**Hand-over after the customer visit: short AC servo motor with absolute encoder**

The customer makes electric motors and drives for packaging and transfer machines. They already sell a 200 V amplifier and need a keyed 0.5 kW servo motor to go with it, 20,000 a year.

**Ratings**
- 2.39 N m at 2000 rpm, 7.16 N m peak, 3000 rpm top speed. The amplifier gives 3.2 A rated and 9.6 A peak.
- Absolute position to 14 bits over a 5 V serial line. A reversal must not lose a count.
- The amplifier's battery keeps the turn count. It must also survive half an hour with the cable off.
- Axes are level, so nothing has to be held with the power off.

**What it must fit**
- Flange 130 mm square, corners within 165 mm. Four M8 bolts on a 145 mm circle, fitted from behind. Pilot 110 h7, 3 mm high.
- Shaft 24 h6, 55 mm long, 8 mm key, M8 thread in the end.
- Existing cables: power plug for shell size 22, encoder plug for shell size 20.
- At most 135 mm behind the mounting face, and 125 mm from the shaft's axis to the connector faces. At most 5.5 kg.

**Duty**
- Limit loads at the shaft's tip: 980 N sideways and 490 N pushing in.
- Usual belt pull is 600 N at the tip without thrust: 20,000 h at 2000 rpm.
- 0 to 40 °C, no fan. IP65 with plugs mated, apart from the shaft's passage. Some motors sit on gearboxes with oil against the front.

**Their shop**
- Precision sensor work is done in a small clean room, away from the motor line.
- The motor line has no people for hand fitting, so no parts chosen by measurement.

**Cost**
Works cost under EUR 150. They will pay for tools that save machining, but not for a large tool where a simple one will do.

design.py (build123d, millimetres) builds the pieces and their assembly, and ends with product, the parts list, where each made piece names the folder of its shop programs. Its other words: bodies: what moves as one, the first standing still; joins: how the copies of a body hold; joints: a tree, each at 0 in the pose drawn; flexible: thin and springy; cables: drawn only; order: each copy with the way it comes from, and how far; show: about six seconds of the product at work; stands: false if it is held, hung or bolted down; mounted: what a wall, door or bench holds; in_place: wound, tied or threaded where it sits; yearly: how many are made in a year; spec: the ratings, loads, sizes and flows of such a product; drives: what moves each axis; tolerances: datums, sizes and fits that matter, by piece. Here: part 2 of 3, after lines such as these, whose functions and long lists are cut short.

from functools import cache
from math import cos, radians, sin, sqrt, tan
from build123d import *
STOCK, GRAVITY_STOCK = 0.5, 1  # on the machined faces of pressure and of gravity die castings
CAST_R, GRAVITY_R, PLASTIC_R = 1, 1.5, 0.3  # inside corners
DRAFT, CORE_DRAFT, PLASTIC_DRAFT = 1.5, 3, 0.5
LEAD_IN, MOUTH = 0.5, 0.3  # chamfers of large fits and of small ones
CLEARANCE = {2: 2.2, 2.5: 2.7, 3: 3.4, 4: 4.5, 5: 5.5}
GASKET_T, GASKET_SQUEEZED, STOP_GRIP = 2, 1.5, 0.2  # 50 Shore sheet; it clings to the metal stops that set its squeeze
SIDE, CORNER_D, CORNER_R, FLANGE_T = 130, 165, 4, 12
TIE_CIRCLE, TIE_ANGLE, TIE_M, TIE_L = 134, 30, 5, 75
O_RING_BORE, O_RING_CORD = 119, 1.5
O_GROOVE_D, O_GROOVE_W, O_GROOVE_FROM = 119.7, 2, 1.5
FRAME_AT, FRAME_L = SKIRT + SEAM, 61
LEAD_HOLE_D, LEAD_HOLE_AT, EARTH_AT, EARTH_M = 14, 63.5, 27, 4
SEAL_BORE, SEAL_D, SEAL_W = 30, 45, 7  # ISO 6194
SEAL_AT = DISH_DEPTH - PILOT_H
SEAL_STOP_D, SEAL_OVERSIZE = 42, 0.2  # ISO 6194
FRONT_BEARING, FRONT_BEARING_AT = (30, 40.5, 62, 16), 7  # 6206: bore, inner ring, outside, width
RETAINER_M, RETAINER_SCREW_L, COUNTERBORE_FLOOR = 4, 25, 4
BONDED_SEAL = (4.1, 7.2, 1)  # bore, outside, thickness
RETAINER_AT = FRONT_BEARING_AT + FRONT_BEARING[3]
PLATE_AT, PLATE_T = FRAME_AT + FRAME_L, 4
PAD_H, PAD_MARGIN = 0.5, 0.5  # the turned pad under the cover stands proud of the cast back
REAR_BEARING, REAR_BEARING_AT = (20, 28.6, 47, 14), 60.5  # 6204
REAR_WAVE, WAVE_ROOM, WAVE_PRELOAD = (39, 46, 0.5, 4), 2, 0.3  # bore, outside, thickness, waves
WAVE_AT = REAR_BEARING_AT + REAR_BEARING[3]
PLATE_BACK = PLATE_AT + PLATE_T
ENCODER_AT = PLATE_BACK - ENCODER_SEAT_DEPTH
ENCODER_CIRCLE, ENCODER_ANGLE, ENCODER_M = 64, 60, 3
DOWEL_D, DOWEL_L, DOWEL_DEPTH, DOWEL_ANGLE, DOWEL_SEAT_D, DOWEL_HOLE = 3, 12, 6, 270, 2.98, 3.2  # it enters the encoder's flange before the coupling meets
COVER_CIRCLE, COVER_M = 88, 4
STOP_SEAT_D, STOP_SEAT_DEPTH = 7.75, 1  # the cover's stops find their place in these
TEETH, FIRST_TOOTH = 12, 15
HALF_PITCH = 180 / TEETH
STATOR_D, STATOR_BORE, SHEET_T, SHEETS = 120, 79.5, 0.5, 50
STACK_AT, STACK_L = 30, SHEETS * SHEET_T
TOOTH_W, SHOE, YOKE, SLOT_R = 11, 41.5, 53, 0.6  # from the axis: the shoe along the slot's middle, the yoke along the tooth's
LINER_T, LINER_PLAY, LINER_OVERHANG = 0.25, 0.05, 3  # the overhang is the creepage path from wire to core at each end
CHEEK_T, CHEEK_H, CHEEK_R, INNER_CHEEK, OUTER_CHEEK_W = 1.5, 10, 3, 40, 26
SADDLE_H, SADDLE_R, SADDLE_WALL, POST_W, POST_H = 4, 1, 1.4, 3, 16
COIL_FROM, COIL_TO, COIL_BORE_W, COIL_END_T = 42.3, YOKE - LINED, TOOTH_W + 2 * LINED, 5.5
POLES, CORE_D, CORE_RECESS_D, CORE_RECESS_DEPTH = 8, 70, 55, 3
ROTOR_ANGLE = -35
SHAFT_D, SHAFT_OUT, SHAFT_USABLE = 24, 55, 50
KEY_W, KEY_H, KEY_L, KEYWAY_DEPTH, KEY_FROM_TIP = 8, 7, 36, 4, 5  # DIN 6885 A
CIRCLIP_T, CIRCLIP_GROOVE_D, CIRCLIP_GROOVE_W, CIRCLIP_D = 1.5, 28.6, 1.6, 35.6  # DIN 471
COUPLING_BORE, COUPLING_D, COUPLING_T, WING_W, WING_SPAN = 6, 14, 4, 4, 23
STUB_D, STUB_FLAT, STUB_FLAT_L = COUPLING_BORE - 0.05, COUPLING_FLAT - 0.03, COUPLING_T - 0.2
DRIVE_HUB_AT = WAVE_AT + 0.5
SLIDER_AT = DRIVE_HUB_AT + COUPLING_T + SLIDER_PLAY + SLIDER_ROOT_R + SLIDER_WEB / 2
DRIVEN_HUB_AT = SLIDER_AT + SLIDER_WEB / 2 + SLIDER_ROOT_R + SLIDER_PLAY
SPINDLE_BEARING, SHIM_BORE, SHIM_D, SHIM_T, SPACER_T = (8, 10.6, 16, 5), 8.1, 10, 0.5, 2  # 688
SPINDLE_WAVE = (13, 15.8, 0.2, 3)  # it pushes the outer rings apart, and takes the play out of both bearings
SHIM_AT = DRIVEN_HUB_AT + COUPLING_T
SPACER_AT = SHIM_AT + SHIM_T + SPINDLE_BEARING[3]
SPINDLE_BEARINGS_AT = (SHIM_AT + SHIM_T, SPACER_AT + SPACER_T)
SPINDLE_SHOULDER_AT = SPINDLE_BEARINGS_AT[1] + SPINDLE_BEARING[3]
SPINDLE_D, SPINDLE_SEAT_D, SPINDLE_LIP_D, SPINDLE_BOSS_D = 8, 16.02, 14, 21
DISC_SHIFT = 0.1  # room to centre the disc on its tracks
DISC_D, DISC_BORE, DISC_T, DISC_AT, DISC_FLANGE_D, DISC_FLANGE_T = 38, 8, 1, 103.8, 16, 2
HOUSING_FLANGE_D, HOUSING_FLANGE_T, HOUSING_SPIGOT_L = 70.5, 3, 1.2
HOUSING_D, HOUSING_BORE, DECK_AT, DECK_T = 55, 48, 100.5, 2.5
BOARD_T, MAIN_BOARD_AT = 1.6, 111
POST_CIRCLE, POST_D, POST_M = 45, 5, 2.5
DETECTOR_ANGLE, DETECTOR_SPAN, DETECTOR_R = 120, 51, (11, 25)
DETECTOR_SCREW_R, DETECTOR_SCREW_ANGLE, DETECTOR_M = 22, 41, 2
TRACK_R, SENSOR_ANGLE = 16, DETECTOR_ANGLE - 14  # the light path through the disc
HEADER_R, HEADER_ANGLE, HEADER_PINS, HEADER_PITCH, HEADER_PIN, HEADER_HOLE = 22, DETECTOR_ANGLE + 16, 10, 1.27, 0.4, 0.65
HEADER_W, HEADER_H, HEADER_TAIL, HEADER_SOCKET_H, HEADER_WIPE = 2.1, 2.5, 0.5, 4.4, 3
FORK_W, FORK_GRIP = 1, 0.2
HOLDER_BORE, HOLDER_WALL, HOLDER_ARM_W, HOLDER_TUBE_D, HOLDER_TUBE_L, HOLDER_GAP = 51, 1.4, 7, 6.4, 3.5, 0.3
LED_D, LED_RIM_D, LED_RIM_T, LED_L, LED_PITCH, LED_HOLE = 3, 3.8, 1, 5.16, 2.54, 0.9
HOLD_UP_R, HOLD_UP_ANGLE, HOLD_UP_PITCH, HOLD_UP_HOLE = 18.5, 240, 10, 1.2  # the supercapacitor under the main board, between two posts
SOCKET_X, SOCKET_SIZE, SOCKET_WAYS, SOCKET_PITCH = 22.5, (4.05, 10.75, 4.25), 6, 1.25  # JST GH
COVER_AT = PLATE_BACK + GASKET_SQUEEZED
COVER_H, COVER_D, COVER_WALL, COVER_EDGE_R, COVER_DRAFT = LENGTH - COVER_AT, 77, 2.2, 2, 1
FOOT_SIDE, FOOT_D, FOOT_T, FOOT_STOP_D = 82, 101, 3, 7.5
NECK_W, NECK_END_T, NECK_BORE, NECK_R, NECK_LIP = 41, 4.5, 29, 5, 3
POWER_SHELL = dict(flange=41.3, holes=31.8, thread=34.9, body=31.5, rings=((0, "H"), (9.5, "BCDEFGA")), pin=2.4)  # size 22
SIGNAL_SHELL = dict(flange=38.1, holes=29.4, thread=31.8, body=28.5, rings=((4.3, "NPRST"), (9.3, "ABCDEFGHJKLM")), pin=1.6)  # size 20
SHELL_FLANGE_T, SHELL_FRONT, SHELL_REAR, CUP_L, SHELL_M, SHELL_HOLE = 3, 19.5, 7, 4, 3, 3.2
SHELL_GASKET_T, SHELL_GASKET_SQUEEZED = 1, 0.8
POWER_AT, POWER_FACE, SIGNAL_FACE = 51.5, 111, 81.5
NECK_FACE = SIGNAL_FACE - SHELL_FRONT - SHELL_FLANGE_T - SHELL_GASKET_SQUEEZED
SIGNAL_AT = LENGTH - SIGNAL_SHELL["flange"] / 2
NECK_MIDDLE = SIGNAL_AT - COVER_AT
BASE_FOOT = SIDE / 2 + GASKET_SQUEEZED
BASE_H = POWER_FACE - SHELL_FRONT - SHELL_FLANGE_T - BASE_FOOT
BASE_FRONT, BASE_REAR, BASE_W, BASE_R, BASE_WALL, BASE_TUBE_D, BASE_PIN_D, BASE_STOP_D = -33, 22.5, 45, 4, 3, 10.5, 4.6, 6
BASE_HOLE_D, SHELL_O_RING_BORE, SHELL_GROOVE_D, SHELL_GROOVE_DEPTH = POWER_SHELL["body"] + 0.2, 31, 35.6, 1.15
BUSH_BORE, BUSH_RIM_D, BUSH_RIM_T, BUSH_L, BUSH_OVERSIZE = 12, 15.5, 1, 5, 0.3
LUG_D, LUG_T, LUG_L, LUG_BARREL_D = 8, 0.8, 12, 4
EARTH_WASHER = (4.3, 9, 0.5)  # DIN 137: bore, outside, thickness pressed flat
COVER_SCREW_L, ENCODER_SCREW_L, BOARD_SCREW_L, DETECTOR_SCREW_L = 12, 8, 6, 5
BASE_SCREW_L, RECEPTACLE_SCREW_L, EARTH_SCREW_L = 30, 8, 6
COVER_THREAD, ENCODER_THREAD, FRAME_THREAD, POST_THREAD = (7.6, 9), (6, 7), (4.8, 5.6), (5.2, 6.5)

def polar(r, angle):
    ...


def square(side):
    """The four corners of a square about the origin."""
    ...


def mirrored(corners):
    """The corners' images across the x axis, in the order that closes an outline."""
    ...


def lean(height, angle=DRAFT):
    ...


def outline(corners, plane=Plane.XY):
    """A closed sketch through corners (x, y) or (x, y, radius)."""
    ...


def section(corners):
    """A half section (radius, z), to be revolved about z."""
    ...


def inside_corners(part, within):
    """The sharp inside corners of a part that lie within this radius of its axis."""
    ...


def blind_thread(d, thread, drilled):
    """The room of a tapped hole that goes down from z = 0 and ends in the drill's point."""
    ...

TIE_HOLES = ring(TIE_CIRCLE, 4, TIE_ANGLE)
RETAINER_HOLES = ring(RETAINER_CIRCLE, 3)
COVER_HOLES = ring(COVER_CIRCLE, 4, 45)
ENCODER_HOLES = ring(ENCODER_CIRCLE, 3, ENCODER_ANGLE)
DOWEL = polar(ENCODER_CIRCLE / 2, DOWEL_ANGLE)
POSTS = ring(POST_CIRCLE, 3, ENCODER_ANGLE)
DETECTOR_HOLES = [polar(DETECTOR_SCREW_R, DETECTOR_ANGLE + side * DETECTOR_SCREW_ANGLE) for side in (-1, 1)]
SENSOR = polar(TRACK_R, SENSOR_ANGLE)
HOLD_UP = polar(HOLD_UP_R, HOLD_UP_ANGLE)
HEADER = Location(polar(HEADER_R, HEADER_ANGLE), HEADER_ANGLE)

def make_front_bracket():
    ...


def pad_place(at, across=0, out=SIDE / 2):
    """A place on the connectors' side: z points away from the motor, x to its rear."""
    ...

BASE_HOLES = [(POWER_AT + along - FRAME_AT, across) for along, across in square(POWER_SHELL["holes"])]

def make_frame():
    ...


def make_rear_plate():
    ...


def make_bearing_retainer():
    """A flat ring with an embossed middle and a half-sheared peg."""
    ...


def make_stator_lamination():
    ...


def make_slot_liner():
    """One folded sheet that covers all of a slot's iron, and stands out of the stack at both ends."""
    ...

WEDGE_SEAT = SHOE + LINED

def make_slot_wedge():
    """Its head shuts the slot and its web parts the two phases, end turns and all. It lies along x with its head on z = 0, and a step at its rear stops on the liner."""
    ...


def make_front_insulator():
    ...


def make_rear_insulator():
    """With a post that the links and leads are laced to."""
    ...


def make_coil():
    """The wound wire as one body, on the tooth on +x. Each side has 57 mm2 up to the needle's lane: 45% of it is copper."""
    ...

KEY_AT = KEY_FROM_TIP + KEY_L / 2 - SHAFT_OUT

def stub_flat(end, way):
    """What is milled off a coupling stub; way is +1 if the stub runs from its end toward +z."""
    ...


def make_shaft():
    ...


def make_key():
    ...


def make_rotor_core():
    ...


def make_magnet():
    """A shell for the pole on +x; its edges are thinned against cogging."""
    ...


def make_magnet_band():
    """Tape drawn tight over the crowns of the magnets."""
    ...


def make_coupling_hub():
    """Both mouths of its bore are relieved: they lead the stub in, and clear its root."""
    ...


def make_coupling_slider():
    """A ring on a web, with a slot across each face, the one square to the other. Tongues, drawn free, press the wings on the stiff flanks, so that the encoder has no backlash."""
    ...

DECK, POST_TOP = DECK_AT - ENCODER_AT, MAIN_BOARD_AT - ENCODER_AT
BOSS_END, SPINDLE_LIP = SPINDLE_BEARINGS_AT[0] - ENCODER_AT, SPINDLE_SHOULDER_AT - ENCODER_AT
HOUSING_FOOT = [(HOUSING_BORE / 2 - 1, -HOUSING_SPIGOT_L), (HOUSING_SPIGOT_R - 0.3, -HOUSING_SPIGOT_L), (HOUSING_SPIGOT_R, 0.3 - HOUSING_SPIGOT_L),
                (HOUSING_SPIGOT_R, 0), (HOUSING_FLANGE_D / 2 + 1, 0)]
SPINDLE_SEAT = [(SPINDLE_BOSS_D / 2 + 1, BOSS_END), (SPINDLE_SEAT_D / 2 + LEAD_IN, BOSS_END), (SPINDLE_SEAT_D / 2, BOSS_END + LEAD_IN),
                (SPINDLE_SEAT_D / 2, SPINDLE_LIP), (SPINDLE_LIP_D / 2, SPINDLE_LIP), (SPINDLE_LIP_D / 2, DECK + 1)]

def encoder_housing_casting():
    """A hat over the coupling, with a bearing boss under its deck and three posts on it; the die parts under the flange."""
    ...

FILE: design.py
def make_encoder_housing():
    with BuildPart() as housing:
        add(encoder_housing_casting())
        below = -HOUSING_SPIGOT_L - 1
        revolve(section([*HOUSING_FOOT, (HOUSING_FOOT[-1][0], below), (HOUSING_FOOT[0][0], below)]), mode=Mode.SUBTRACT)
        revolve(section([(0, BOSS_END - 1), (SPINDLE_SEAT[0][0], BOSS_END - 1), *SPINDLE_SEAT, (0, DECK + 1)]), mode=Mode.SUBTRACT)
        with Locations(ENCODER_HOLES):
            Hole(CLEARANCE[ENCODER_M] / 2)
        with Locations(DOWEL):
            Hole(DOWEL_HOLE / 2)
        with Locations([(x, y, DECK) for x, y in DETECTOR_HOLES]):
            Hole(DETECTOR_M / 2, 2 * DECK_T)
        with Locations([(x, y, POST_TOP) for x, y in POSTS]):
            add(blind_thread(POST_M, *POST_THREAD), mode=Mode.SUBTRACT)
    return housing.part


SPINDLE_SHOULDER, DISC_SEAT = SPINDLE_SHOULDER_AT - DRIVEN_HUB_AT, DISC_AT - DRIVEN_HUB_AT
SPINDLE_L = DISC_SEAT + DISC_T + LEAD_IN
SPINDLE_FRONT = [(STUB_D / 2 - LEAD_IN, 0), (STUB_D / 2, LEAD_IN), (STUB_D / 2, COUPLING_T), (SPINDLE_D / 2 - 0.3, COUPLING_T), (SPINDLE_D / 2, COUPLING_T + 0.3),
                 (SPINDLE_D / 2, SPINDLE_SHOULDER), (SHIM_D / 2, SPINDLE_SHOULDER), (SHIM_D / 2, DISC_SEAT - DISC_FLANGE_T),
                 (DISC_FLANGE_D / 2, DISC_SEAT - DISC_FLANGE_T), (DISC_FLANGE_D / 2, DISC_SEAT)]
DISC_PILOT_R = DISC_BORE / 2 - DISC_SHIFT
SPINDLE_REAR = [(DISC_PILOT_R - 0.3, SPINDLE_L), (DISC_PILOT_R, SPINDLE_L - 0.3), (DISC_PILOT_R, DISC_SEAT), (DISC_FLANGE_D / 2, DISC_SEAT)]


def make_encoder_spindle():
    with BuildPart() as spindle:
        revolve(section([(0, 0), *SPINDLE_FRONT, *SPINDLE_REAR[-2::-1], (0, SPINDLE_L)]))
        add(stub_flat(0, 1), mode=Mode.SUBTRACT)
    return spindle.part


HOLDER_H = MAIN_BOARD_AT - DECK_AT - HOLDER_GAP


def make_led_holder():
    """A dust ring round the disc, with an arm that holds the LED over the tracks; it hangs from the main board and stops short of the deck."""
    inner, outer, slant = HOLDER_BORE / 2, HOLDER_BORE / 2 + HOLDER_WALL, lean(HOLDER_H, 2 * PLASTIC_DRAFT)
    with BuildPart() as holder:
        revolve(section([(inner, 0), (outer, 0), (outer - slant, -HOLDER_H), (inner + slant, -HOLDER_H)]))
        with BuildSketch():
            with Locations(Location(SENSOR, SENSOR_ANGLE)):
                Rectangle(inner - TRACK_R + 0.2, HOLDER_ARM_W, align=(Align.MIN, Align.CENTER))
                Circle(HOLDER_ARM_W / 2)
        extrude(amount=-HOLDER_WALL)
        with BuildSketch():
            with Locations(SENSOR):
                Circle(HOLDER_TUBE_D / 2)
        extrude(amount=-HOLDER_TUBE_L, taper=2 * PLASTIC_DRAFT)
        # Two ribs straddle the post across from the detector and clock the ring
        with BuildSketch():
            with PolarLocations(inner - 1, 1, DETECTOR_ANGLE + 180):
                with GridLocations(0, POST_D + HOLDER_WALL + 0.5, 1, 2):
                    Rectangle(3, HOLDER_WALL)
        extrude(amount=-HOLDER_TUBE_L, taper=PLASTIC_DRAFT)
        fillet(inside_corners(holder.part, outer), PLASTIC_R)
        with Locations(SENSOR):
            CounterBoreHole(LED_D / 2 + 0.05, LED_RIM_D / 2 + 0.1, LED_RIM_T)
    return holder.part


def header_holes():
    return [HEADER * Pos(0, (k - (HEADER_PINS - 1) / 2) * HEADER_PITCH) for k in range(HEADER_PINS)]


def make_main_board():
    with BuildPart() as board:
        with BuildSketch():
            Circle(HOUSING_D / 2)
            with Locations(POSTS):
                Circle(CLEARANCE[POST_M] / 2, mode=Mode.SUBTRACT)
            with Locations(header_holes()):
                Circle(HEADER_HOLE / 2, mode=Mode.SUBTRACT)
            with Locations(SENSOR):
                with GridLocations(LED_PITCH, 0, 2, 1):
                    Circle(LED_HOLE / 2, mode=Mode.SUBTRACT)
            with Locations(HOLD_UP):
                with GridLocations(HOLD_UP_PITCH, 0, 2, 1):
                    Circle(HOLD_UP_HOLE / 2, mode=Mode.SUBTRACT)
        extrude(amount=BOARD_T)
    return board.part


def make_detector_board():
    with BuildPart() as board:
        with BuildSketch():
            Circle(DETECTOR_R[1])
            Circle(DETECTOR_R[0], mode=Mode.SUBTRACT)
            add(outline([(0, 0), *(polar(2 * DETECTOR_R[1], DETECTOR_ANGLE + a * DETECTOR_SPAN) for a in (-1, 0, 1))]), mode=Mode.INTERSECT)
            with Locations(DETECTOR_HOLES):
                Circle(CLEARANCE[DETECTOR_M] / 2, mode=Mode.SUBTRACT)
            with Locations(header_holes()):
                Circle(HEADER_HOLE / 2, mode=Mode.SUBTRACT)
        extrude(amount=BOARD_T)
    return board.part


def keyhole(r, w, end, corner_r, root_r):
    """A circle of radius r with a neck, 2 w wide, that ends at x = end."""
    with BuildSketch() as shape:
        Circle(r)
        with Locations((end / 2, 0)):
            RectangleRounded(end, 2 * w, corner_r)
        fillet([v for v in shape.vertices() if abs(Vector(v).length - r) < 1e-4 and v.X > 0], root_r)
    return shape.sketch


def gasket_stops(places, d, height=GASKET_SQUEEZED):
    """Pads under a flange, one at each screw: the screws clamp metal, and the gasket keeps its squeeze."""
    with BuildPart() as stops:
        with BuildSketch():
            with Locations(places):
                Circle(d / 2)
        extrude(amount=-height, taper=CORE_DRAFT)
    return stops.part


def foot_outline(margin=0):
    side, end, w = FOOT_SIDE + 2 * margin, NECK_FACE + margin, NECK_W / 2 + NECK_LIP + margin
    with BuildSketch() as shape:
        Rectangle(side, side)
        Circle(FOOT_D / 2 + margin, mode=Mode.INTERSECT)
        fillet(shape.vertices(), CORNER_R)
        Rectangle(end, 2 * w, align=(Align.MIN, Align.CENTER))
        fillet(shape.vertices().filter_by_position(Axis.X, side / 2, end).filter_by_position(Axis.Y, -w, w), NECK_LIP / 2)
    return shape.sketch


def cover_mouth():
    return keyhole(COVER_D / 2 + lean(COVER_H, COVER_DRAFT) - COVER_WALL, NECK_W / 2 - COVER_WALL, NECK_FACE - NECK_END_T, 2, NECK_R + COVER_WALL)


FOOT_STOP_H = GASKET_SQUEEZED + STOP_SEAT_DEPTH
NECK_HOLES = [(NECK_MIDDLE + along, across) for along, across in square(SIGNAL_SHELL["holes"])]


def cover_room():
    with BuildPart() as room:
        extrude(cover_mouth(), amount=COVER_H - COVER_WALL, taper=COVER_DRAFT)
        fillet(room.edges().group_by(Axis.Z)[-1], CAST_R)
    return room.part


def neck_core():
    """The slide's core that opens the end of the neck."""
    with BuildPart() as core:
        with BuildSketch(Plane(pad_place(NECK_MIDDLE, out=NECK_FACE))):
            Circle(NECK_BORE / 2 + lean(SHELL_REAR, CORE_DRAFT))
        extrude(amount=-SHELL_REAR, taper=CORE_DRAFT)
    return core.part


@cache
def encoder_cover_casting():
    """A can with a square foot and an open-bottomed neck for the receptacle; the die parts at the foot, and a slide forms the neck's face."""
    with BuildPart() as casting:
        extrude(keyhole(COVER_D / 2 + lean(COVER_H, COVER_DRAFT), NECK_W / 2, NECK_FACE + 2 * NECK_R, NECK_R, NECK_R), amount=COVER_H, taper=COVER_DRAFT)
        fillet(casting.edges().group_by(Axis.Z)[-1], COVER_EDGE_R)
        split(bisect_by=Plane.YZ.offset(NECK_FACE), keep=Keep.BOTTOM)
        extrude(foot_outline(), amount=FOOT_T)
        fillet(inside_corners(casting.part, NECK_FACE), CAST_R)
        add(gasket_stops(COVER_HOLES, FOOT_STOP_D, FOOT_STOP_H))
        add(cover_room(), mode=Mode.SUBTRACT)
        add(neck_core(), mode=Mode.SUBTRACT)
    return casting.part


def make_encoder_cover():
    with BuildPart() as cover:
        add(encoder_cover_casting())
        with Locations(COVER_HOLES):
            Hole(CLEARANCE[COVER_M] / 2)
        with Locations([pad_place(*hole, out=NECK_FACE) for hole in NECK_HOLES]):
            Hole(SHELL_M / 2, SHELL_REAR)
    return cover.part


def make_cover_gasket():
    with BuildPart() as gasket:
        with BuildSketch():
            add(foot_outline())
            add(cover_mouth(), mode=Mode.SUBTRACT)
            with Locations(COVER_HOLES):
                Circle((FOOT_STOP_D - STOP_GRIP) / 2, mode=Mode.SUBTRACT)
        extrude(amount=GASKET_T)
    return gasket.part


# ---------------------------------------------------------------- connectors


def base_outline(inset=0):
    front, rear, w = BASE_FRONT + inset, BASE_REAR - inset, BASE_W / 2 - inset
    return [(x, y, max(BASE_R - inset, 1.5)) for x, y in ((rear, w), (front, w), (front, -w), (rear, -w))]


def base_window():
    """The room inside the base, seen from its foot: it leaves a pad round each screw."""
    w, pad, pitch = BASE_W / 2 - BASE_WALL, POWER_SHELL["holes"] / 2 - BASE_TUBE_D / 2, POWER_SHELL["holes"] / 2
    front, rear, far = BASE_FRONT + BASE_WALL, BASE_REAR - BASE_WALL, -pitch - BASE_TUBE_D / 2
    side = [(rear, pad, 1.5), (pad, pad, 5), (pad, w, 1.5), (-pad, w, 1.5), (-pad, pad, 5), (far, pad, 3), (far, w, 1.5), (front, w, 1.5)]
    return side + mirrored(side)


@cache
def connector_base_casting():
    """An open box with four cored screw tubes, whose stops earth it on the bare frame; the die parts at its foot."""
    top = BASE_H + STOCK
    with BuildPart() as casting:
        extrude(outline(base_outline()), amount=top, taper=COVER_DRAFT)
        extrude(outline(base_window()), amount=BASE_H - BASE_WALL, taper=2, mode=Mode.SUBTRACT)
        fillet(inside_corners(casting.part, BASE_W), 0.8 * CAST_R)
        with BuildSketch(Plane.XY.offset(top)):
            Circle(BASE_HOLE_D / 2 - STOCK / 2)
        extrude(amount=-SHELL_REAR - STOCK, taper=CORE_DRAFT, mode=Mode.SUBTRACT)
        add(gasket_stops(square(POWER_SHELL["holes"]), BASE_STOP_D))
        with BuildSketch(Plane.XY.offset(top)):
            with Locations(square(POWER_SHELL["holes"])):
                Circle(BASE_PIN_D / 2)
        extrude(amount=-top - GASKET_SQUEEZED, taper=DRAFT, mode=Mode.SUBTRACT)
    return casting.part


def make_connector_base():
    with BuildPart() as base:
        add(connector_base_casting())
        split(bisect_by=Plane.XY.offset(BASE_H), keep=Keep.BOTTOM)
        with Locations((0, 0, BASE_H)):
            CounterBoreHole(BASE_HOLE_D / 2, SHELL_GROOVE_D / 2, SHELL_GROOVE_DEPTH, BASE_WALL + 1)
    return base.part


def make_base_gasket():
    with BuildPart() as gasket:
        with BuildSketch():
            add(outline(base_outline()))
            add(outline(base_window()), mode=Mode.SUBTRACT)
            with Locations(square(POWER_SHELL["holes"])):
                Circle((BASE_STOP_D - STOP_GRIP) / 2, mode=Mode.SUBTRACT)
        extrude(amount=GASKET_T)
    return gasket.part


def contacts(shell):
    """Each contact by its letter; they run clockwise on the mating face."""
    return {letter: polar(radius, -360 * k / len(letters)) for radius, letters in shell["rings"] for k, letter in enumerate(letters)}


def shell_flange(shell):
    with BuildSketch() as shape:
        RectangleRounded(shell["flange"], shell["flange"], CORNER_R)
        with Locations(square(shell["holes"])):
            Circle(SHELL_HOLE / 2, mode=Mode.SUBTRACT)
    return shape.sketch


def receptacle(shell):
    """Threaded barrel with its key and pins above the flange, solder cups below."""
    r, top = shell["thread"] / 2, SHELL_FLANGE_T + SHELL_FRONT
    floor = SHELL_FLANGE_T + 3
    with BuildPart() as body:
        extrude(shell_flange(shell), amount=SHELL_FLANGE_T)
        revolve(section([(0, -SHELL_REAR), (shell["body"] / 2, -SHELL_REAR), (shell["body"] / 2, 0), (r - 1, 0), (r - 1, floor), (r, floor + 1), (r, top - 1),
                         (r - 1, top), (r - 2.5, top), (r - 2.5, floor), (0, floor)]))
        with Locations((r - 2.5, 0, floor)):
            Box(3, 1.6, top - floor - 1, align=(Align.CENTER, Align.CENTER, Align.MIN))
        with Locations([(x, y, -SHELL_REAR - CUP_L) for x, y in contacts(shell).values()]):
            Cylinder(shell["pin"] / 2, top + SHELL_REAR + CUP_L - 4, align=(Align.CENTER, Align.CENTER, Align.MIN))
    return body.part


def make_power_receptacle():
    return receptacle(POWER_SHELL)


def make_encoder_receptacle():
    return receptacle(SIGNAL_SHELL)


def make_encoder_receptacle_gasket():
    with BuildPart() as gasket:
        with BuildSketch():
            add(shell_flange(SIGNAL_SHELL))
            Circle(SIGNAL_SHELL["body"] / 2 + 0.2, mode=Mode.SUBTRACT)
        extrude(amount=SHELL_GASKET_T)
    return gasket.part


def make_lead_bush():
    r = (LEAD_HOLE_D + BUSH_OVERSIZE) / 2
    with BuildPart() as bush:
        revolve(section([(BUSH_BORE / 2, BUSH_RIM_T), (BUSH_RIM_D / 2, BUSH_RIM_T), (BUSH_RIM_D / 2, 0), (r, 0), (r, -BUSH_L), (BUSH_BORE / 2, -BUSH_L)]))
    return bush.part


def make_earth_lug():
    with BuildPart() as lug:
        with BuildSketch():
            Circle(LUG_D / 2)
            Rectangle(LUG_L, LUG_BARREL_D / 2, align=(Align.MIN, Align.CENTER))
            Circle(EARTH_M / 2 + 0.15, mode=Mode.SUBTRACT)
        extrude(amount=LUG_T)
        with BuildSketch(Plane.YZ.offset(LUG_L)):
            with Locations((0, LUG_BARREL_D / 2 + 0.1)):
                Circle(LUG_BARREL_D / 2)
        extrude(amount=-LUG_L / 2)
    return lug.part


# ---------------------------------------------------------------- standard parts


def washer(bore, outside, thickness):
    with BuildPart() as part:
        with BuildSketch():
            Circle(outside / 2)
            Circle(bore / 2, mode=Mode.SUBTRACT)
        extrude(amount=thickness)
    return part.part


def ball_track(bearing, play):
    """The deep groove by which the rings carry each other along the shaft."""
    bore, between, outside, width = bearing
    r, half, depth = between / 2 + play, width / 6 - play, (outside - bore) / 40
    return [(r, width / 2 - half), (r - depth, width / 2 - half + depth / 2), (r - depth, width / 2 + half - depth / 2), (r, width / 2 + half)]


def inner_ring(bearing):
    bore, between, _, width = bearing
    with BuildPart() as part:
        revolve(section([(bore / 2, 0), (between / 2, 0), *ball_track(bearing, 0), (between / 2, width), (bore / 2, width)]))
    return part.part


def outer_ring(bearing):
    """With its balls and shields, which stand back from the faces."""
    _, between, outside, width = bearing
    play, back = 0.03, 0.3
    a, b, c = between / 2 + play, outside / 2 - (outside - between) / 5, outside / 2
    with BuildPart() as part:
        revolve(section([(a, back), (b, back), (b, 0), (c, 0), (c, width), (b, width), (b, width - back), (a, width - back), *ball_track(bearing, play)[::-1]]))
    return part.part


def cap_screw(d, length):
    """ISO 4762."""
    head, key = {3: (5.5, 2.5), 4: (7, 3), 5: (8.5, 4)}[d]
    edge = d / 10
    with BuildPart() as screw:
        revolve(section([(0, -length), (d / 2 - edge, -length), (d / 2, edge - length), (d / 2, 0), (head / 2, 0), (head / 2, d - edge), (head / 2 - edge, d), (0, d)]))
        with BuildSketch(Plane.XY.offset(d)):
            RegularPolygon(key / 2, 6, major_radius=False)
        extrude(amount=-0.55 * d, mode=Mode.SUBTRACT)
    return screw.part


def pan_screw(d, length):
    """ISO 7045."""
    head, height = {2: (4, 1.6), 2.5: (5, 2.1), 3: (5.6, 2.4), 4: (8, 3.1)}[d]
    edge = 0.12 * d
    with BuildPart() as screw:
        revolve(section([(0, -length), (d / 2 - edge, -length), (d / 2, edge - length), (d / 2, 0), (head / 2, 0), (head / 2, height, 0.55 * height), (0, height)]))
        with BuildSketch(Plane.XY.offset(height)):
            Rectangle(0.55 * head, 0.2 * d)
            Rectangle(0.2 * d, 0.55 * head)
        extrude(amount=-0.6 * height, mode=Mode.SUBTRACT)
    return screw.part


def make_encoder_dowel():
    """ISO 2338."""
    with BuildPart() as dowel:
        Cylinder(DOWEL_D / 2, DOWEL_L, align=(Align.CENTER, Align.CENTER, Align.MIN))
        chamfer(dowel.edges().filter_by(GeomType.CIRCLE), DOWEL_D / 10)
    return dowel.part


def o_ring(bore):
    with BuildPart() as part:
        Torus((bore + O_RING_CORD) / 2, O_RING_CORD / 2)
    return part.part


def make_shaft_seal():
    """Its sprung lip faces out, toward the gearbox's oil."""
    r, lip = (SEAL_D + SEAL_OVERSIZE) / 2, SEAL_BORE / 2 - 0.25
    with BuildPart() as seal:
        revolve(section([(r, 0), (r, SEAL_W), (lip + 1, SEAL_W), (lip + 1, 3), (lip, 2), (lip + 1, 1), (lip + 3, 1), (lip + 3, SEAL_W - 2), (r - 2, SEAL_W - 2), (r - 2, 0)]))
    return seal.part


def make_circlip():
    with BuildPart() as clip:
        with BuildSketch():
            Circle(CIRCLIP_D / 2)
            with Locations((CIRCLIP_D / 2 - 1, 0)):
                RectangleRounded(5, 12, 1.5)
                with GridLocations(0, 7, 1, 2):
                    Circle(1, mode=Mode.SUBTRACT)
            Circle(CIRCLIP_GROOVE_D / 2, mode=Mode.SUBTRACT)
            Rectangle(CIRCLIP_D, 2, align=(Align.MIN, Align.CENTER), mode=Mode.SUBTRACT)
        extrude(amount=CIRCLIP_T)
    return clip.part


def wave_washer(size, room):
    """It is drawn as fitted, a little into its seats."""
    bore, outside, thickness, waves = size
    steps, swing = 8, (room + WAVE_PRELOAD - thickness) / 2
    with BuildPart() as spring:
        for wave in range(waves):
            for k in range(steps + 1):
                angle, height = 360 * (wave + k / steps) / waves, room / 2 - swing * cos(radians(360 * k / steps))
                with BuildSketch(Plane.XZ.rotated((0, 0, angle))):
                    with Locations(((outside + bore) / 4, height)):
                        Rectangle((outside - bore) / 2, thickness)
            loft(ruled=True)
    return spring.part


def make_led():
    with BuildPart() as led:
        revolve(section([(0, 0), (LED_RIM_D / 2, 0), (LED_RIM_D / 2, LED_RIM_T), (LED_D / 2, LED_RIM_T), (LED_D / 2, LED_L, LED_D / 2 - 0.1), (0, LED_L)]))
        with BuildSketch():
            with GridLocations(LED_PITCH, 0, 2, 1):
                Rectangle(0.5, 0.5)
        extrude(amount=-BOARD_T - 1)
    return led.part


def pin_row(width=HEADER_PIN):
    with BuildSketch() as row:
        with GridLocations(0, HEADER_PITCH, 1, HEADER_PINS):
            Rectangle(width, HEADER_PIN)
    return row.sketch


def make_board_header():
    """The body of the pin header on the detector board."""
    with BuildPart() as header:
        with BuildSketch():
            Rectangle(HEADER_W, HEADER_PINS * HEADER_PITCH)
            add(pin_row(), mode=Mode.SUBTRACT)
        extrude(amount=HEADER_H)
    return header.part


def make_header_pin():
    with BuildPart() as pin:
        with BuildSketch():
            Rectangle(HEADER_PIN, HEADER_PIN)
        extrude(amount=HEADER_TAIL + MAIN_BOARD_AT - DECK_AT - HEADER_SOCKET_H + HEADER_WIPE)
    return pin.part


def make_header_socket():
    """It hangs under the main board, which lifts off the pins once its screws are out."""
    with BuildPart() as socket:
        Box(HEADER_W, HEADER_PINS * HEADER_PITCH + 0.4, HEADER_SOCKET_H, align=(Align.CENTER, Align.CENTER, Align.MAX))
        extrude(pin_row(FORK_W), amount=-HEADER_SOCKET_H, mode=Mode.SUBTRACT)
    return socket.part


def make_socket_contact():
    """A fork with a tail through the main board; it is drawn free, and its pin springs it open."""
    tail, fork, jaw, tip = HEADER_PIN / 2, FORK_W / 2, (HEADER_PIN - FORK_GRIP) / 2, 0.4 - HEADER_SOCKET_H
    side = [(tail, BOARD_T + HEADER_TAIL), (tail, 0), (fork, 0), (fork, tip), (jaw + 0.2, tip), (jaw, tip + 0.4), (jaw, HEADER_WIPE + 0.7 - HEADER_SOCKET_H)]
    with BuildPart() as contact:
        extrude(outline([*side, *((-x, z) for x, z in side[::-1])], Plane.XZ), amount=HEADER_PIN / 2, both=True)
    return contact.part


def plug_nose(tight=0):
    """The part of the plug that enters the socket, with its polarising rib."""
    depth, width, height = SOCKET_SIZE
    with BuildSketch(Plane.YZ.offset(0.8 - depth / 2)) as shape:
        with Locations((0, height / 2)):
            Rectangle(width - 2 + tight, height - 1.6)
        with Locations((1 - width / 4, height - 0.8)):
            Rectangle(1, 0.8)
    return shape.sketch


def make_board_socket():
    with BuildPart() as socket:
        Box(*SOCKET_SIZE, align=(Align.CENTER, Align.CENTER, Align.MIN))
        extrude(plug_nose(), amount=SOCKET_SIZE[0], mode=Mode.SUBTRACT)
    return socket.part


PLUG_GRIP, PLUG_TIGHT = 2.5, 0.04


def make_encoder_plug():
    depth, width, height = SOCKET_SIZE
    with BuildPart() as plug:
        extrude(plug_nose(PLUG_TIGHT), amount=depth - 0.8)
        with Locations((depth / 2, 0, height / 2)):
            Box(PLUG_GRIP, width - 1, height - 0.6, align=(Align.MIN, Align.CENTER, Align.CENTER))
    return plug.part


# ---------------------------------------------------------------- assembly

MOTOR = Location(Plane((0, 0, SIDE / 2), x_dir=(0, 1, 0), z_dir=(1, 0, 0)))
ROTOR = MOTOR * Rot(0, 0, ROTOR_ANGLE)
FLIP = Rot(180, 0, 0)
TOOTH_ANGLES = [FIRST_TOOTH + 360 * k / TEETH for k in range(TEETH)]
SLOT_ANGLES = [angle + HALF_PITCH for angle in TOOTH_ANGLES]
WEDGE = Location(Plane((WEDGE_SEAT, 0, STACK_AT + STACK_L / 2), x_dir=(0, 0, 1), z_dir=(1, 0, 0)))
POWER_SEAT = BASE_FOOT + BASE_H
SIGNAL_SEAT = NECK_FACE + SHELL_GASKET_SQUEEZED
GASKET_SINK, SHELL_GASKET_SINK = (GASKET_T - GASKET_SQUEEZED) / 2, (SHELL_GASKET_T - SHELL_GASKET_SQUEEZED) / 2
O_RING_MIDDLE = O_GROOVE_FROM + O_GROOVE_W / 2
BOARD_TOP = MAIN_BOARD_AT + BOARD_T

if __name__ == "__main__":
    lamination, coil, magnet, hub, housing_o_ring = make_stator_lamination(), make_coil(), make_magnet(), make_coupling_hub(), o_ring(O_RING_BORE)
    front_insulator, rear_insulator, header_pin, contact = make_front_insulator(), make_rear_insulator(), make_header_pin(), make_socket_contact()
    liner, wedge, spindle_inner, spindle_outer = make_slot_liner(), make_slot_wedge(), inner_ring(SPINDLE_BEARING), outer_ring(SPINDLE_BEARING)
    tie_bolt, retainer_screw, cover_screw = cap_screw(TIE_M, TIE_L), cap_screw(RETAINER_M, RETAINER_SCREW_L), cap_screw(COVER_M, COVER_SCREW_L)
    encoder_screw, board_screw, detector_screw = cap_screw(ENCODER_M, ENCODER_SCREW_L), pan_screw(POST_M, BOARD_SCREW_L), pan_screw(DETECTOR_M, DETECTOR_SCREW_L)
    base_screw, receptacle_screw, bonded_seal = pan_screw(SHELL_M, BASE_SCREW_L), pan_screw(SHELL_M, RECEPTACLE_SCREW_L), washer(*BONDED_SEAL)
    assembly = Compound(children=[
        MOTOR * make_front_bracket(),  # Front bracket-1
        MOTOR * Pos(0, 0, FRAME_AT) * make_frame(),  # Frame-1
        MOTOR * Pos(0, 0, PLATE_AT) * make_rear_plate(),  # Rear plate-1
        *[MOTOR * Pos(0, 0, z) * housing_o_ring for z in (FRAME_AT + O_RING_MIDDLE, PLATE_AT - O_RING_MIDDLE)],  # Housing O-ring
        *[MOTOR * Pos(x, y, PLATE_BACK - PAD_H) * tie_bolt for x, y in TIE_HOLES],  # Tie bolt, thread lock
        MOTOR * Pos(0, 0, SEAL_AT) * make_shaft_seal(),  # Shaft seal-1
        MOTOR * Pos(0, 0, FRONT_BEARING_AT) * outer_ring(FRONT_BEARING),  # Front bearing outer ring-1
        MOTOR * Pos(0, 0, RETAINER_AT) * make_bearing_retainer(),  # Bearing retainer-1
        *[MOTOR * Pos(x, y, COUNTERBORE_FLOOR) * FLIP * bonded_seal for x, y in RETAINER_HOLES],  # Bonded seal
        *[MOTOR * Pos(x, y, COUNTERBORE_FLOOR - BONDED_SEAL[2]) * FLIP * retainer_screw for x, y in RETAINER_HOLES],  # Retainer screw, thread lock
        MOTOR * Pos(0, 0, REAR_BEARING_AT) * outer_ring(REAR_BEARING),  # Rear bearing outer ring-1
        MOTOR * Pos(0, 0, WAVE_AT) * wave_washer(REAR_WAVE, WAVE_ROOM),  # Wave washer-1
        *[MOTOR * Pos(0, 0, STACK_AT + k * SHEET_T) * Rot(0, 0, FIRST_TOOTH) * lamination for k in range(SHEETS)],  # Stator lamination

        *[MOTOR * Pos(0, 0, STACK_AT - LINER_OVERHANG) * Rot(0, 0, a) * liner for a in SLOT_ANGLES],  # Slot liner
        *[MOTOR * Pos(0, 0, STACK_AT) * Rot(0, 0, a) * FLIP * front_insulator for a in TOOTH_ANGLES],  # Front insulator
        *[MOTOR * Pos(0, 0, STACK_AT + STACK_L) * Rot(0, 0, a) * rear_insulator for a in TOOTH_ANGLES],  # Rear insulator
        *[MOTOR * Pos(0, 0, STACK_AT + STACK_L / 2) * Rot(0, 0, a) * coil for a in TOOTH_ANGLES],  # Stator coil
        *[MOTOR * Rot(0, 0, a) * WEDGE * wedge for a in SLOT_ANGLES],  # Slot wedge
        ROTOR * make_shaft(),  # Shaft-1
        ROTOR * pad_place(KEY_AT, out=SHAFT_D / 2 - KEYWAY_DEPTH) * make_key(),  # Key-1
        ROTOR * Pos(0, 0, FRONT_BEARING_AT) * inner_ring(FRONT_BEARING),  # Front bearing inner ring-1
        ROTOR * Pos(0, 0, FRONT_BEARING_AT - CIRCLIP_T) * make_circlip(),  # Circlip-1
        ROTOR * Pos(0, 0, STACK_AT) * make_rotor_core(),  # Rotor core-1
        *[ROTOR * Pos(0, 0, STACK_AT) * Rot(0, 0, 360 * k / POLES) * magnet for k in range(POLES)],  # Rotor magnet
        ROTOR * Pos(0, 0, STACK_AT) * make_magnet_band(),  # Magnet band-1
        ROTOR * Pos(0, 0, REAR_BEARING_AT) * inner_ring(REAR_BEARING),  # Rear bearing inner ring-1
        ROTOR * Pos(0, 0, DRIVE_HUB_AT) * hub,  # Coupling hub-1
        ROTOR * Pos(0, 0, SLIDER_AT) * make_coupling_slider(),  # Coupling slider-1
        ROTOR * Pos(0, 0, DRIVEN_HUB_AT) * Rot(0, 0, 90) * hub,  # Coupling hub-2
        ROTOR * Pos(0, 0, DRIVEN_HUB_AT) * Rot(0, 0, 90) * make_encoder_spindle(),  # Encoder spindle-1
        ROTOR * Pos(0, 0, SHIM_AT) * washer(SHIM_BORE, SHIM_D, SHIM_T),  # Spindle shim-1
        ROTOR * Pos(0, 0, SPACER_AT) * washer(SHIM_BORE, SHIM_D, SPACER_T),  # Spindle spacer-1
        *[ROTOR * Pos(0, 0, z) * spindle_inner for z in SPINDLE_BEARINGS_AT],  # Spindle bearing inner ring
        *[MOTOR * Pos(0, 0, z) * spindle_outer for z in SPINDLE_BEARINGS_AT],  # Spindle bearing outer ring
        MOTOR * Pos(0, 0, SPACER_AT) * wave_washer(SPINDLE_WAVE, SPACER_T),  # Spindle wave washer-1
        ROTOR * Pos(0, 0, DISC_AT) * washer(DISC_BORE, DISC_D, DISC_T),  # Code disc-1
        MOTOR * Pos(*DOWEL, ENCODER_AT - DOWEL_DEPTH) * make_encoder_dowel(),  # Encoder dowel-1
        MOTOR * Pos(0, 0, ENCODER_AT) * make_encoder_housing(),  # Encoder housing-1
        *[MOTOR * Pos(x, y, ENCODER_AT + HOUSING_FLANGE_T) * encoder_screw for x, y in ENCODER_HOLES],  # Encoder screw, thread lock
        MOTOR * Pos(0, 0, DECK_AT) * make_detector_board(),  # Detector board-1
        *[MOTOR * Pos(x, y, DECK_AT + BOARD_T) * detector_screw for x, y in DETECTOR_HOLES],  # Detector screw, nylon patch
        MOTOR * Pos(0, 0, DECK_AT + BOARD_T) * HEADER * make_board_header(),  # Board header-1
        *[MOTOR * Pos(0, 0, DECK_AT - HEADER_TAIL) * hole * header_pin for hole in header_holes()],  # Header pin
        MOTOR * Pos(0, 0, MAIN_BOARD_AT) * HEADER * make_header_socket(),  # Header socket-1
        *[MOTOR * Pos(0, 0, MAIN_BOARD_AT) * hole * contact for hole in header_holes()],  # Socket contact
        MOTOR * Pos(0, 0, MAIN_BOARD_AT) * make_led_holder(),  # LED holder-1
        MOTOR * Pos(*SENSOR, MAIN_BOARD_AT) * FLIP * make_led(),  # Encoder LED-1
        MOTOR * Pos(0, 0, MAIN_BOARD_AT) * make_main_board(),  # Main board-1
        *[MOTOR * Pos(x, y, BOARD_TOP) * board_screw for x, y in POSTS],  # Board screw, nylon patch
        MOTOR * Pos(SOCKET_X, 0, BOARD_TOP) * make_board_socket(),  # Board socket-1
        MOTOR * Pos(SOCKET_X, 0, BOARD_TOP) * make_encoder_plug(),  # Encoder plug-1
        MOTOR * Pos(0, 0, PLATE_BACK - GASKET_SINK) * make_cover_gasket(),  # Cover gasket-1
        MOTOR * Pos(0, 0, COVER_AT) * make_encoder_cover(),  # Encoder cover-1
        *[MOTOR * Pos(x, y, COVER_AT + FOOT_T) * cover_screw for x, y in COVER_HOLES],  # Cover screw, thread lock
        MOTOR * pad_place(SIGNAL_AT, out=NECK_FACE - SHELL_GASKET_SINK) * make_encoder_receptacle_gasket(),  # Encoder receptacle gasket-1
        MOTOR * pad_place(SIGNAL_AT, out=SIGNAL_SEAT) * make_encoder_receptacle(),  # Encoder receptacle-1
        *[MOTOR * pad_place(COVER_AT + z, y, SIGNAL_SEAT + SHELL_FLANGE_T) * receptacle_screw for z, y in NECK_HOLES],  # Receptacle screw, thread lock
        MOTOR * pad_place(LEAD_HOLE_AT) * make_lead_bush(),  # Lead bush-1
        MOTOR * pad_place(EARTH_AT) * make_earth_lug(),  # Earth lug-1
        MOTOR * pad_place(EARTH_AT, out=SIDE / 2 + LUG_T) * washer(*EARTH_WASHER),  # Earth washer-1
        MOTOR * pad_place(EARTH_AT, out=SIDE / 2 + LUG_T + EARTH_WASHER[2]) * pan_screw(EARTH_M, EARTH_SCREW_L),  # Earth screw-1
        MOTOR * pad_place(POWER_AT, out=SIDE / 2 - GASKET_SINK) * make_base_gasket(),  # Base gasket-1
        MOTOR * pad_place(POWER_AT, out=BASE_FOOT) * make_connector_base(),  # Connector base-1
        MOTOR * pad_place(POWER_AT, out=POWER_SEAT - SHELL_GROOVE_DEPTH / 2) * o_ring(SHELL_O_RING_BORE),  # Power receptacle O-ring-1
        MOTOR * pad_place(POWER_AT, out=POWER_SEAT) * make_power_receptacle(),  # Power receptacle-1
        *[MOTOR * pad_place(FRAME_AT + z, y, POWER_SEAT + SHELL_FLANGE_T) * base_screw for z, y in BASE_HOLES],  # Base screw, thread lock
    ])


def copies(piece, count):
    return [f"{piece}-{k + 1}" for k in range(count)]


def world(x, y, z):
    """A point in motor coordinates, as the motor lies on the table."""
    return [round(z, 2), round(x, 2), round(y + SIDE / 2, 2)]


def cable(d, finish, *way):
    """way: (point, direction) pairs in motor coordinates."""
    return {"d": d, "finish": finish, "through": [["housing", world(*p), [round(v[2], 3), round(v[0], 3), round(v[1], 3)]] for p, v in way]}


def around(r, angle, z, way=1):
    """A point on a circle about the shaft, heading along that circle."""
    return (*polar(r, angle), z), (*polar(way, angle + 90), 0)


COIL_TOP = STACK_AT + STACK_L + SADDLE_H + COIL_END_T
COIL_R, LINK_R, LINK_D, LEAD_D, SIGNAL_D = (COIL_FROM + COIL_TO) / 2, YOKE + CHEEK_T + 1, 0.9, 1.6, 0.9
LEAD_SPREAD, LOOP_R, SIGNAL_R = 3, 5.5, 3.5
LUG_AXIS, LOOP_LOW, LOOP_HIGH = SIDE / 2 + LUG_BARREL_D / 2, SIDE / 2 + LOOP_R, SIDE / 2 + LOOP_R + 1.5
OUTWARD, FORWARD, BACKWARD = (1, 0, 0), (0, 0, -1), (0, 0, 1)


def coil_link(first, second, level):
    """The wire from one coil to another, laid outside the posts; each phase has its level."""
    a, b, z = FIRST_TOOTH + first * 360 / TEETH, FIRST_TOOTH + second * 360 / TEETH, COIL_TOP + 1.5 + 1.7 * level
    start, end = ((*polar(COIL_R, a + 4), COIL_TOP), (0, 0, 1)), ((*polar(COIL_R, b - 4), COIL_TOP), (0, 0, -1))
    count = round((b - a - 40) / 15)
    return cable(LINK_D, "copper", start, *(around(LINK_R, a + 20 + k * (b - a - 40) / count, z) for k in range(count + 1)), end)


def star_link(first, second):
    """Joins the ends of two phases, from coil top to coil top."""
    a, b, r = FIRST_TOOTH + first * 360 / TEETH, FIRST_TOOTH + second * 360 / TEETH, COIL_R - 2
    count = round((b - a) / 15)
    return cable(LINK_D, "copper", *(around(r, a + 4 + k * (b - a - 8) / count, COIL_TOP + LINK_D / 2 + (2 if 0 < k < count else 0)) for k in range(count + 1)))


def cup(shell, letter, at, seat):
    """The solder cup behind a receptacle's contact."""
    along, across = contacts(shell)[letter]
    return (seat - SHELL_REAR - CUP_L, -across, at + along), OUTWARD


def lap(y, z, r, *stations):
    """Points (angle, x) on a circle inside the connector base; angles count from the motor's rear toward its top."""
    way = 1 if stations[-1][0] > stations[0][0] else -1
    return [((x, y + r * sin(radians(a)), z + r * cos(radians(a))), (0, way * cos(radians(a)), -way * sin(radians(a)))) for a, x in stations]


def phase_lead(finish, start, across, z, slack, letter):
    """From a coil through the bush, and by a loop that lets the receptacle be lifted for soldering."""
    hole = [((x, across, z), OUTWARD) for x in (STATOR_D / 2 - 3, SIDE / 2)]
    return cable(LEAD_D, finish, *start, *hole, ((LOOP_LOW, across, z - LOOP_R), FORWARD), *slack, cup(POWER_SHELL, letter, POWER_AT, POWER_SEAT))


def side_loop(side):
    y, z = side * (LEAD_SPREAD + LOOP_R + 0.5), POWER_AT - 3
    return lap(y, z, LOOP_R + 0.5, (-side * 90, LOOP_LOW), (-side * 180, LOOP_LOW + 0.5), (-side * 270, LOOP_HIGH), (-side * 330, LOOP_HIGH))


def middle_loop():
    turn = lap(0, EARTH_AT + 8, LOOP_R, (90, LOOP_HIGH - 1), (180, LOOP_HIGH), (270, LOOP_HIGH + 1.5))
    return [((LOOP_LOW, 0, POWER_AT - 3), FORWARD), *turn, *(((LOOP_HIGH + rise, 0, POWER_AT + along), BACKWARD) for rise, along in ((1.5, -4), (0, 4)))]


def earth_lead():
    """From the lug on the frame, by a loop that lies under the phases."""
    turn = lap(9.5, POWER_AT + 5.5, LOOP_R, *((angle, LUG_AXIS) for angle in (-90, 0, 90, 135)))
    end = cup(POWER_SHELL, "D", POWER_AT, POWER_SEAT)
    return cable(LEAD_D, "green rubber", ((LUG_AXIS, 0, EARTH_AT + LUG_L), BACKWARD), *turn, ((LUG_AXIS + LOOP_R, *end[0][1:]), OUTWARD), end)


def signal_wire(finish, way, letter):
    """From the plug by a loop in the cover's neck, which lets the cover be lifted to reach the plug."""
    plug = (SOCKET_X + SOCKET_SIZE[0] / 2 + PLUG_GRIP, (way - (SOCKET_WAYS - 1) / 2) * SOCKET_PITCH, BOARD_TOP + SOCKET_SIZE[2] / 2)
    end = cup(SIGNAL_SHELL, letter, SIGNAL_AT, SIGNAL_SEAT)
    (x, y, z), down, low = end[0], plug[0] + 2 * SIGNAL_R, PLATE_BACK + 7
    return cable(SIGNAL_D, finish, (plug, OUTWARD), ((down, plug[1], plug[2] - 2 * SIGNAL_R), FORWARD), ((down, y, low), FORWARD), ((down + SIGNAL_R, y, low - SIGNAL_R), OUTWARD),
                 ((down + 2 * SIGNAL_R, y, low), BACKWARD), ((down + 2 * SIGNAL_R, y, z - SIGNAL_R), BACKWARD), ((down + 3 * SIGNAL_R, y, z), OUTWARD), end)


REAR, FRONT, SIDEWAYS, INWARD = [1, 0, 0], [-1, 0, 0], [0, 1, 0], [0, -1, 0]
LAMINATIONS, COILS, MAGNETS = copies("Stator lamination", SHEETS), copies("Stator coil", TEETH), copies("Rotor magnet", POLES)
FRONT_INSULATORS, REAR_INSULATORS = copies("Front insulator", TEETH), copies("Rear insulator", TEETH)
LINERS, WEDGES = copies("Slot liner", TEETH), copies("Slot wedge", TEETH)
PINS, FORKS = copies("Header pin", HEADER_PINS), copies("Socket contact", HEADER_PINS)
BLACK = "#232427 paint"


def put(pieces, way, travel):
    return {"put": [pieces] if isinstance(pieces, str) else pieces, "from": way, "travel": travel}


def radial(angle):
    return [0, *(round(v, 4) for v in polar(1, ROTOR_ANGLE + angle))]


product = {
    "name": "AC servo motor 0.5 kW with absolute encoder",
    "yearly": 20000,
    "pieces": {
        "Front bracket": {"folder": "front_bracket", "material": "aluminium A356", "finish": "aluminium"},
        "Frame": {"folder": "frame", "material": "aluminium 6063-T6", "finish": BLACK},
        "Rear plate": {"folder": "rear_plate", "material": "aluminium A380", "finish": BLACK},
        "Bearing retainer": {"folder": "bearing_retainer", "material": "structural steel S355", "finish": "zinc steel"},
        "Stator lamination": {"folder": "stator_lamination", "material": "electrical steel M400-50A", "finish": "steel"},
        "Front insulator": {"folder": "front_insulator", "material": "PBT-GF30 V0", "finish": "#e6d8b0 plastic"},
        "Rear insulator": {"folder": "rear_insulator", "material": "PBT-GF30 V0", "finish": "#e6d8b0 plastic"},
        "Slot liner": {"folder": "slot_liner", "material": "PET", "finish": "#f0e6c8 plastic"},  # polyester film faced with polyester fleece (DMD), class F
        "Slot wedge": {"folder": "slot_wedge", "material": "PBT-GF30 V0", "finish": "#e6d8b0 plastic"},
        "Shaft": {"folder": "shaft", "material": "steel C45", "finish": "steel"},
        "Rotor core": {"folder": "rotor_core", "material": "sintered steel", "finish": "steel"},
        "Coupling hub": {"folder": "coupling_hub", "material": "sintered steel", "finish": "steel"},
        "Coupling slider": {"folder": "coupling_slider", "material": "acetal (POM)", "finish": "white plastic", "flexible": True},
        "Encoder housing": {"folder": "encoder_housing", "material": "aluminium A380", "finish": "aluminium"},
        "Encoder spindle": {"folder": "encoder_spindle", "material": "stainless steel 303", "finish": "stainless steel"},
        "LED holder": {"folder": "led_holder", "material": "PC V0", "finish": "black plastic"},
        "Main board": {"folder": "main_board", "material": "FR4", "finish": "green plastic"},
        "Detector board": {"folder": "detector_board", "material": "FR4", "finish": "green plastic"},
        "Encoder cover": {"folder": "encoder_cover", "material": "aluminium A380", "finish": BLACK},
        "Cover gasket": {"folder": "cover_gasket", "material": "rubber NBR", "finish": "black rubber"},
        "Connector base": {"folder": "connector_base", "material": "aluminium A380", "finish": BLACK},
        "Base gasket": {"folder": "base_gasket", "material": "rubber NBR", "finish": "black rubber"},
        "Stator coil": {"bought": "enamelled copper wire 0.71 grade 2 class F, 65 turns wound on the tooth", "material": "copper", "finish": "copper", "grams": 25},  # bought on the reel, wound and varnished in place; one body
        "Rotor magnet": {"bought": "NdFeB N38SH arc magnet 24 x 25 x 4, coated", "material": "steel", "finish": "nickel", "grams": 14},
        "Magnet band": {"bought": "resin-impregnated glass banding tape 25 x 0.25", "material": "glass", "finish": "#e3dcb4 plastic", "grams": 3},  # glass fibre in epoxy
        "Front bearing inner ring": {"bought": "ball bearing 6206-2Z 30 x 62 x 16", "material": "bearing steel 100Cr6", "finish": "steel", "grams": 60},
        "Front bearing outer ring": {"bought": "ball bearing 6206-2Z 30 x 62 x 16", "material": "bearing steel 100Cr6", "finish": "steel", "grams": 140},
        "Rear bearing inner ring": {"bought": "BEARING 6204"},
        "Rear bearing outer ring": {"bought": "BEARING 6204"},
        "Spindle bearing inner ring": {"bought": "BEARING 688"},
        "Spindle bearing outer ring": {"bought": "BEARING 688"},
        "Spindle shim": {"bought": "bearing shim ring 8 x 10 x 0.5", "material": "stainless steel 304", "finish": "stainless steel", "grams": 0.1},
        "Spindle spacer": {"bought": "bearing spacer ring 8 x 10 x 2", "material": "stainless steel 304", "finish": "stainless steel", "grams": 0.4},
        "Spindle wave washer": {"bought": "wave spring washer 13 x 15.8 x 0.2 for 688, 2.6 high when free, 19 N at 2", "material": "spring steel", "finish": "blackened steel", "grams": 0.1, "flexible": True},
        "Encoder dowel": {"bought": f"ISO2338 {DOWEL_D}x{DOWEL_L}"},
        "Circlip": {"bought": "circlip DIN 471 30 x 1.5", "material": "spring steel", "finish": "blackened steel", "grams": 3.3, "flexible": True},
        "Wave washer": {"bought": "wave spring washer 39 x 46 x 0.5 for 6204, 3 high when free, 150 N at 2", "material": "spring steel", "finish": "blackened steel", "grams": 1.8, "flexible": True},
        "Shaft seal": {"bought": "radial shaft seal 30 x 45 x 7 NBR", "material": "rubber NBR", "finish": "black rubber", "grams": 9},
        "Housing O-ring": {"bought": f"ORING {O_RING_BORE}x{O_RING_CORD}"},
        "Key": {"bought": "parallel key DIN 6885 A 8 x 7 x 36", "material": "steel C45", "finish": "steel", "grams": 15},
        "Code disc": {"bought": "chrome-on-glass encoder code disc 38 x 8 x 1, 64 and 63 lines", "material": "glass", "finish": "clear", "grams": 2.7},
        "Encoder LED": {"bought": "infrared LED 3 mm 850 nm 20 mA, leads cropped", "material": "acrylic", "finish": "clear", "grams": 0.1},
        "Board header": {"bought": "pin header 1 x 10, 1.27 pitch", "material": "PA6", "finish": "black plastic", "grams": 0.25},
        "Header pin": {"bought": "pin header 1 x 10, 1.27 pitch", "material": "brass C260", "finish": "brass"},
        "Header socket": {"bought": "socket strip 1 x 10, 1.27 pitch, 4.4 high", "material": "PA6", "finish": "black plastic", "grams": 0.25},
        "Socket contact": {"bought": "socket strip 1 x 10, 1.27 pitch, 4.4 high", "material": "phosphor bronze", "finish": "brass", "flexible": True},
        # Board socket, plug and receptacles are drawn as one body each, without their inserts and contact springs
        "Board socket": {"bought": "JST GH socket SM06B-GHS-TB, 6 ways 1 A", "material": "PA6", "finish": "white plastic", "grams": 0.2},
        "Encoder plug": {"bought": "JST GH plug GHR-06V-S, 6 ways 1 A", "material": "PA6", "finish": "white plastic", "grams": 0.2},
        "Power receptacle": {"bought": "box receptacle CE05-2A22-23P, 8 pins 500 V 23 A", "material": "aluminium A380", "finish": "#4d5240 paint", "grams": 55},
        "Encoder receptacle": {"bought": "box receptacle MS3102A20-29P, 17 pins 13 A", "material": "aluminium A380", "finish": "#4d5240 paint", "grams": 45},
        "Power receptacle O-ring": {"bought": f"ORING {SHELL_O_RING_BORE}x{O_RING_CORD}"},
        "Encoder receptacle gasket": {"bought": "flange gasket for shell size 20", "material": "rubber NBR", "finish": "black rubber", "grams": 1},
        "Lead bush": {"bought": "push-in cable grommet for a 14 mm hole", "material": "silicone", "finish": "black rubber", "grams": 0.5},
        "Earth lug": {"bought": "crimp ring terminal M4 for 1.25 mm2", "material": "copper", "finish": "tin", "grams": 0.8},
        "Earth washer": {"bought": f"DIN137 M{EARTH_M}"},
        "Bonded seal": {"bought": "self-centring bonded seal M4, 4.1 x 7.2 x 1, steel with an NBR lip", "material": "steel", "finish": "blackened steel", "grams": 0.2},  # drawn without the lip that keeps it on its screw
        # The thread lock also seals the threads that go through a wall
        "Tie bolt, thread lock": {"bought": f"ISO4762 M{TIE_M}x{TIE_L}", "finish": "blackened steel"},
        "Retainer screw, thread lock": {"bought": f"ISO4762 M{RETAINER_M}x{RETAINER_SCREW_L}", "finish": "blackened steel"},
        "Cover screw, thread lock": {"bought": f"ISO4762 M{COVER_M}x{COVER_SCREW_L}", "finish": "blackened steel"},
        "Encoder screw, thread lock": {"bought": f"ISO4762 M{ENCODER_M}x{ENCODER_SCREW_L}"},
        "Board screw, nylon patch": {"bought": f"ISO7045 M{POST_M}x{BOARD_SCREW_L}"},
        "Detector screw, nylon patch": {"bought": f"ISO7045 M{DETECTOR_M}x{DETECTOR_SCREW_L}"},
        "Base screw, thread lock": {"bought": f"ISO7045 M{SHELL_M}x{BASE_SCREW_L}"},
        "Receptacle screw, thread lock": {"bought": f"ISO7045 M{SHELL_M}x{RECEPTACLE_SCREW_L}"},
        "Earth screw": {"bought": f"ISO7045 M{EARTH_M}x{EARTH_SCREW_L}"},
    },
    "bodies": {
        "housing": ["Front bracket-1"],
        # The slider floats by a few hundredths between its hubs as it turns with them
        "rotor": ["Shaft-1", "Key-1", "Front bearing inner ring-1", "Circlip-1", "Rotor core-1", *MAGNETS, "Magnet band-1", "Rear bearing inner ring-1",
                  *copies("Coupling hub", 2), "Coupling slider-1", "Encoder spindle-1", "Spindle shim-1", "Spindle spacer-1", *copies("Spindle bearing inner ring", 2), "Code disc-1"],
    },
    "joins": [
        *([a, b, "weld"] for a, b in zip(LAMINATIONS, LAMINATIONS[1:])),  # four seams along the whole stack, in its notches
        *([sheet, "Frame-1", "press"] for sheet in LAMINATIONS),  # a shrink fit: the welded stack drops into the heated frame
        *([coil, half, "tie"] for halves in (FRONT_INSULATORS, REAR_INSULATORS) for coil, half in zip(COILS, halves)),
        *([liner, piece, "glue"] for pieces in (COILS, WEDGES) for liner, piece in zip(LINERS, pieces)),  # by the varnish
        *([magnet, "Rotor core-1", "glue"] for magnet in MAGNETS),
        *(["Magnet band-1", magnet, "glue"] for magnet in MAGNETS),
        *([piece, "Shaft-1", "press"] for piece in ("Rotor core-1", "Front bearing inner ring-1", "Rear bearing inner ring-1", "Key-1")),
        ["Coupling hub-1", "Shaft-1", "glue"],  # retaining compound takes up the play at the flat
        ["Coupling hub-2", "Encoder spindle-1", "glue"],
        *([piece, "Encoder spindle-1", "press"] for piece in copies("Spindle bearing inner ring", 2)),  # size on size, which leaves the bearings their clearance
        *([piece, "Encoder housing-1", "glue"] for piece in copies("Spindle bearing outer ring", 2)),  # it cures while the wave washer holds the preload
        ["Code disc-1", "Encoder spindle-1", "glue"],  # centred on its tracks to 0.003 under a microscope, with the spindle turning in its bearings, then cured by UV
        ["Encoder dowel-1", "Rear plate-1", "press"],
        ["Shaft seal-1", "Front bracket-1", "press"],
        ["Lead bush-1", "Frame-1", "press"],
        *([pin, "Detector board-1", "solder"] for pin in PINS),
        *([piece, "Main board-1", "solder"] for piece in (*FORKS, "Encoder LED-1", "Board socket-1")),
        ["LED holder-1", "Main board-1", "glue"],  # dots of silicone
        ["Encoder plug-1", "Board socket-1", "press"],  # it latches
    ],
    "joints": [{"name": "shaft", "type": "hinge", "on": "housing", "moves": "rotor", "at": world(0, 0, 0), "axis": REAR}],
    # All twelve coils drive the eight magnets on the core
    "drives": [{"joint": "shaft", "by": ["Stator coil-1", "Rotor core-1"], "rated": 2.39, "peak": 7.16, "speed": 18000, "brake": False}],
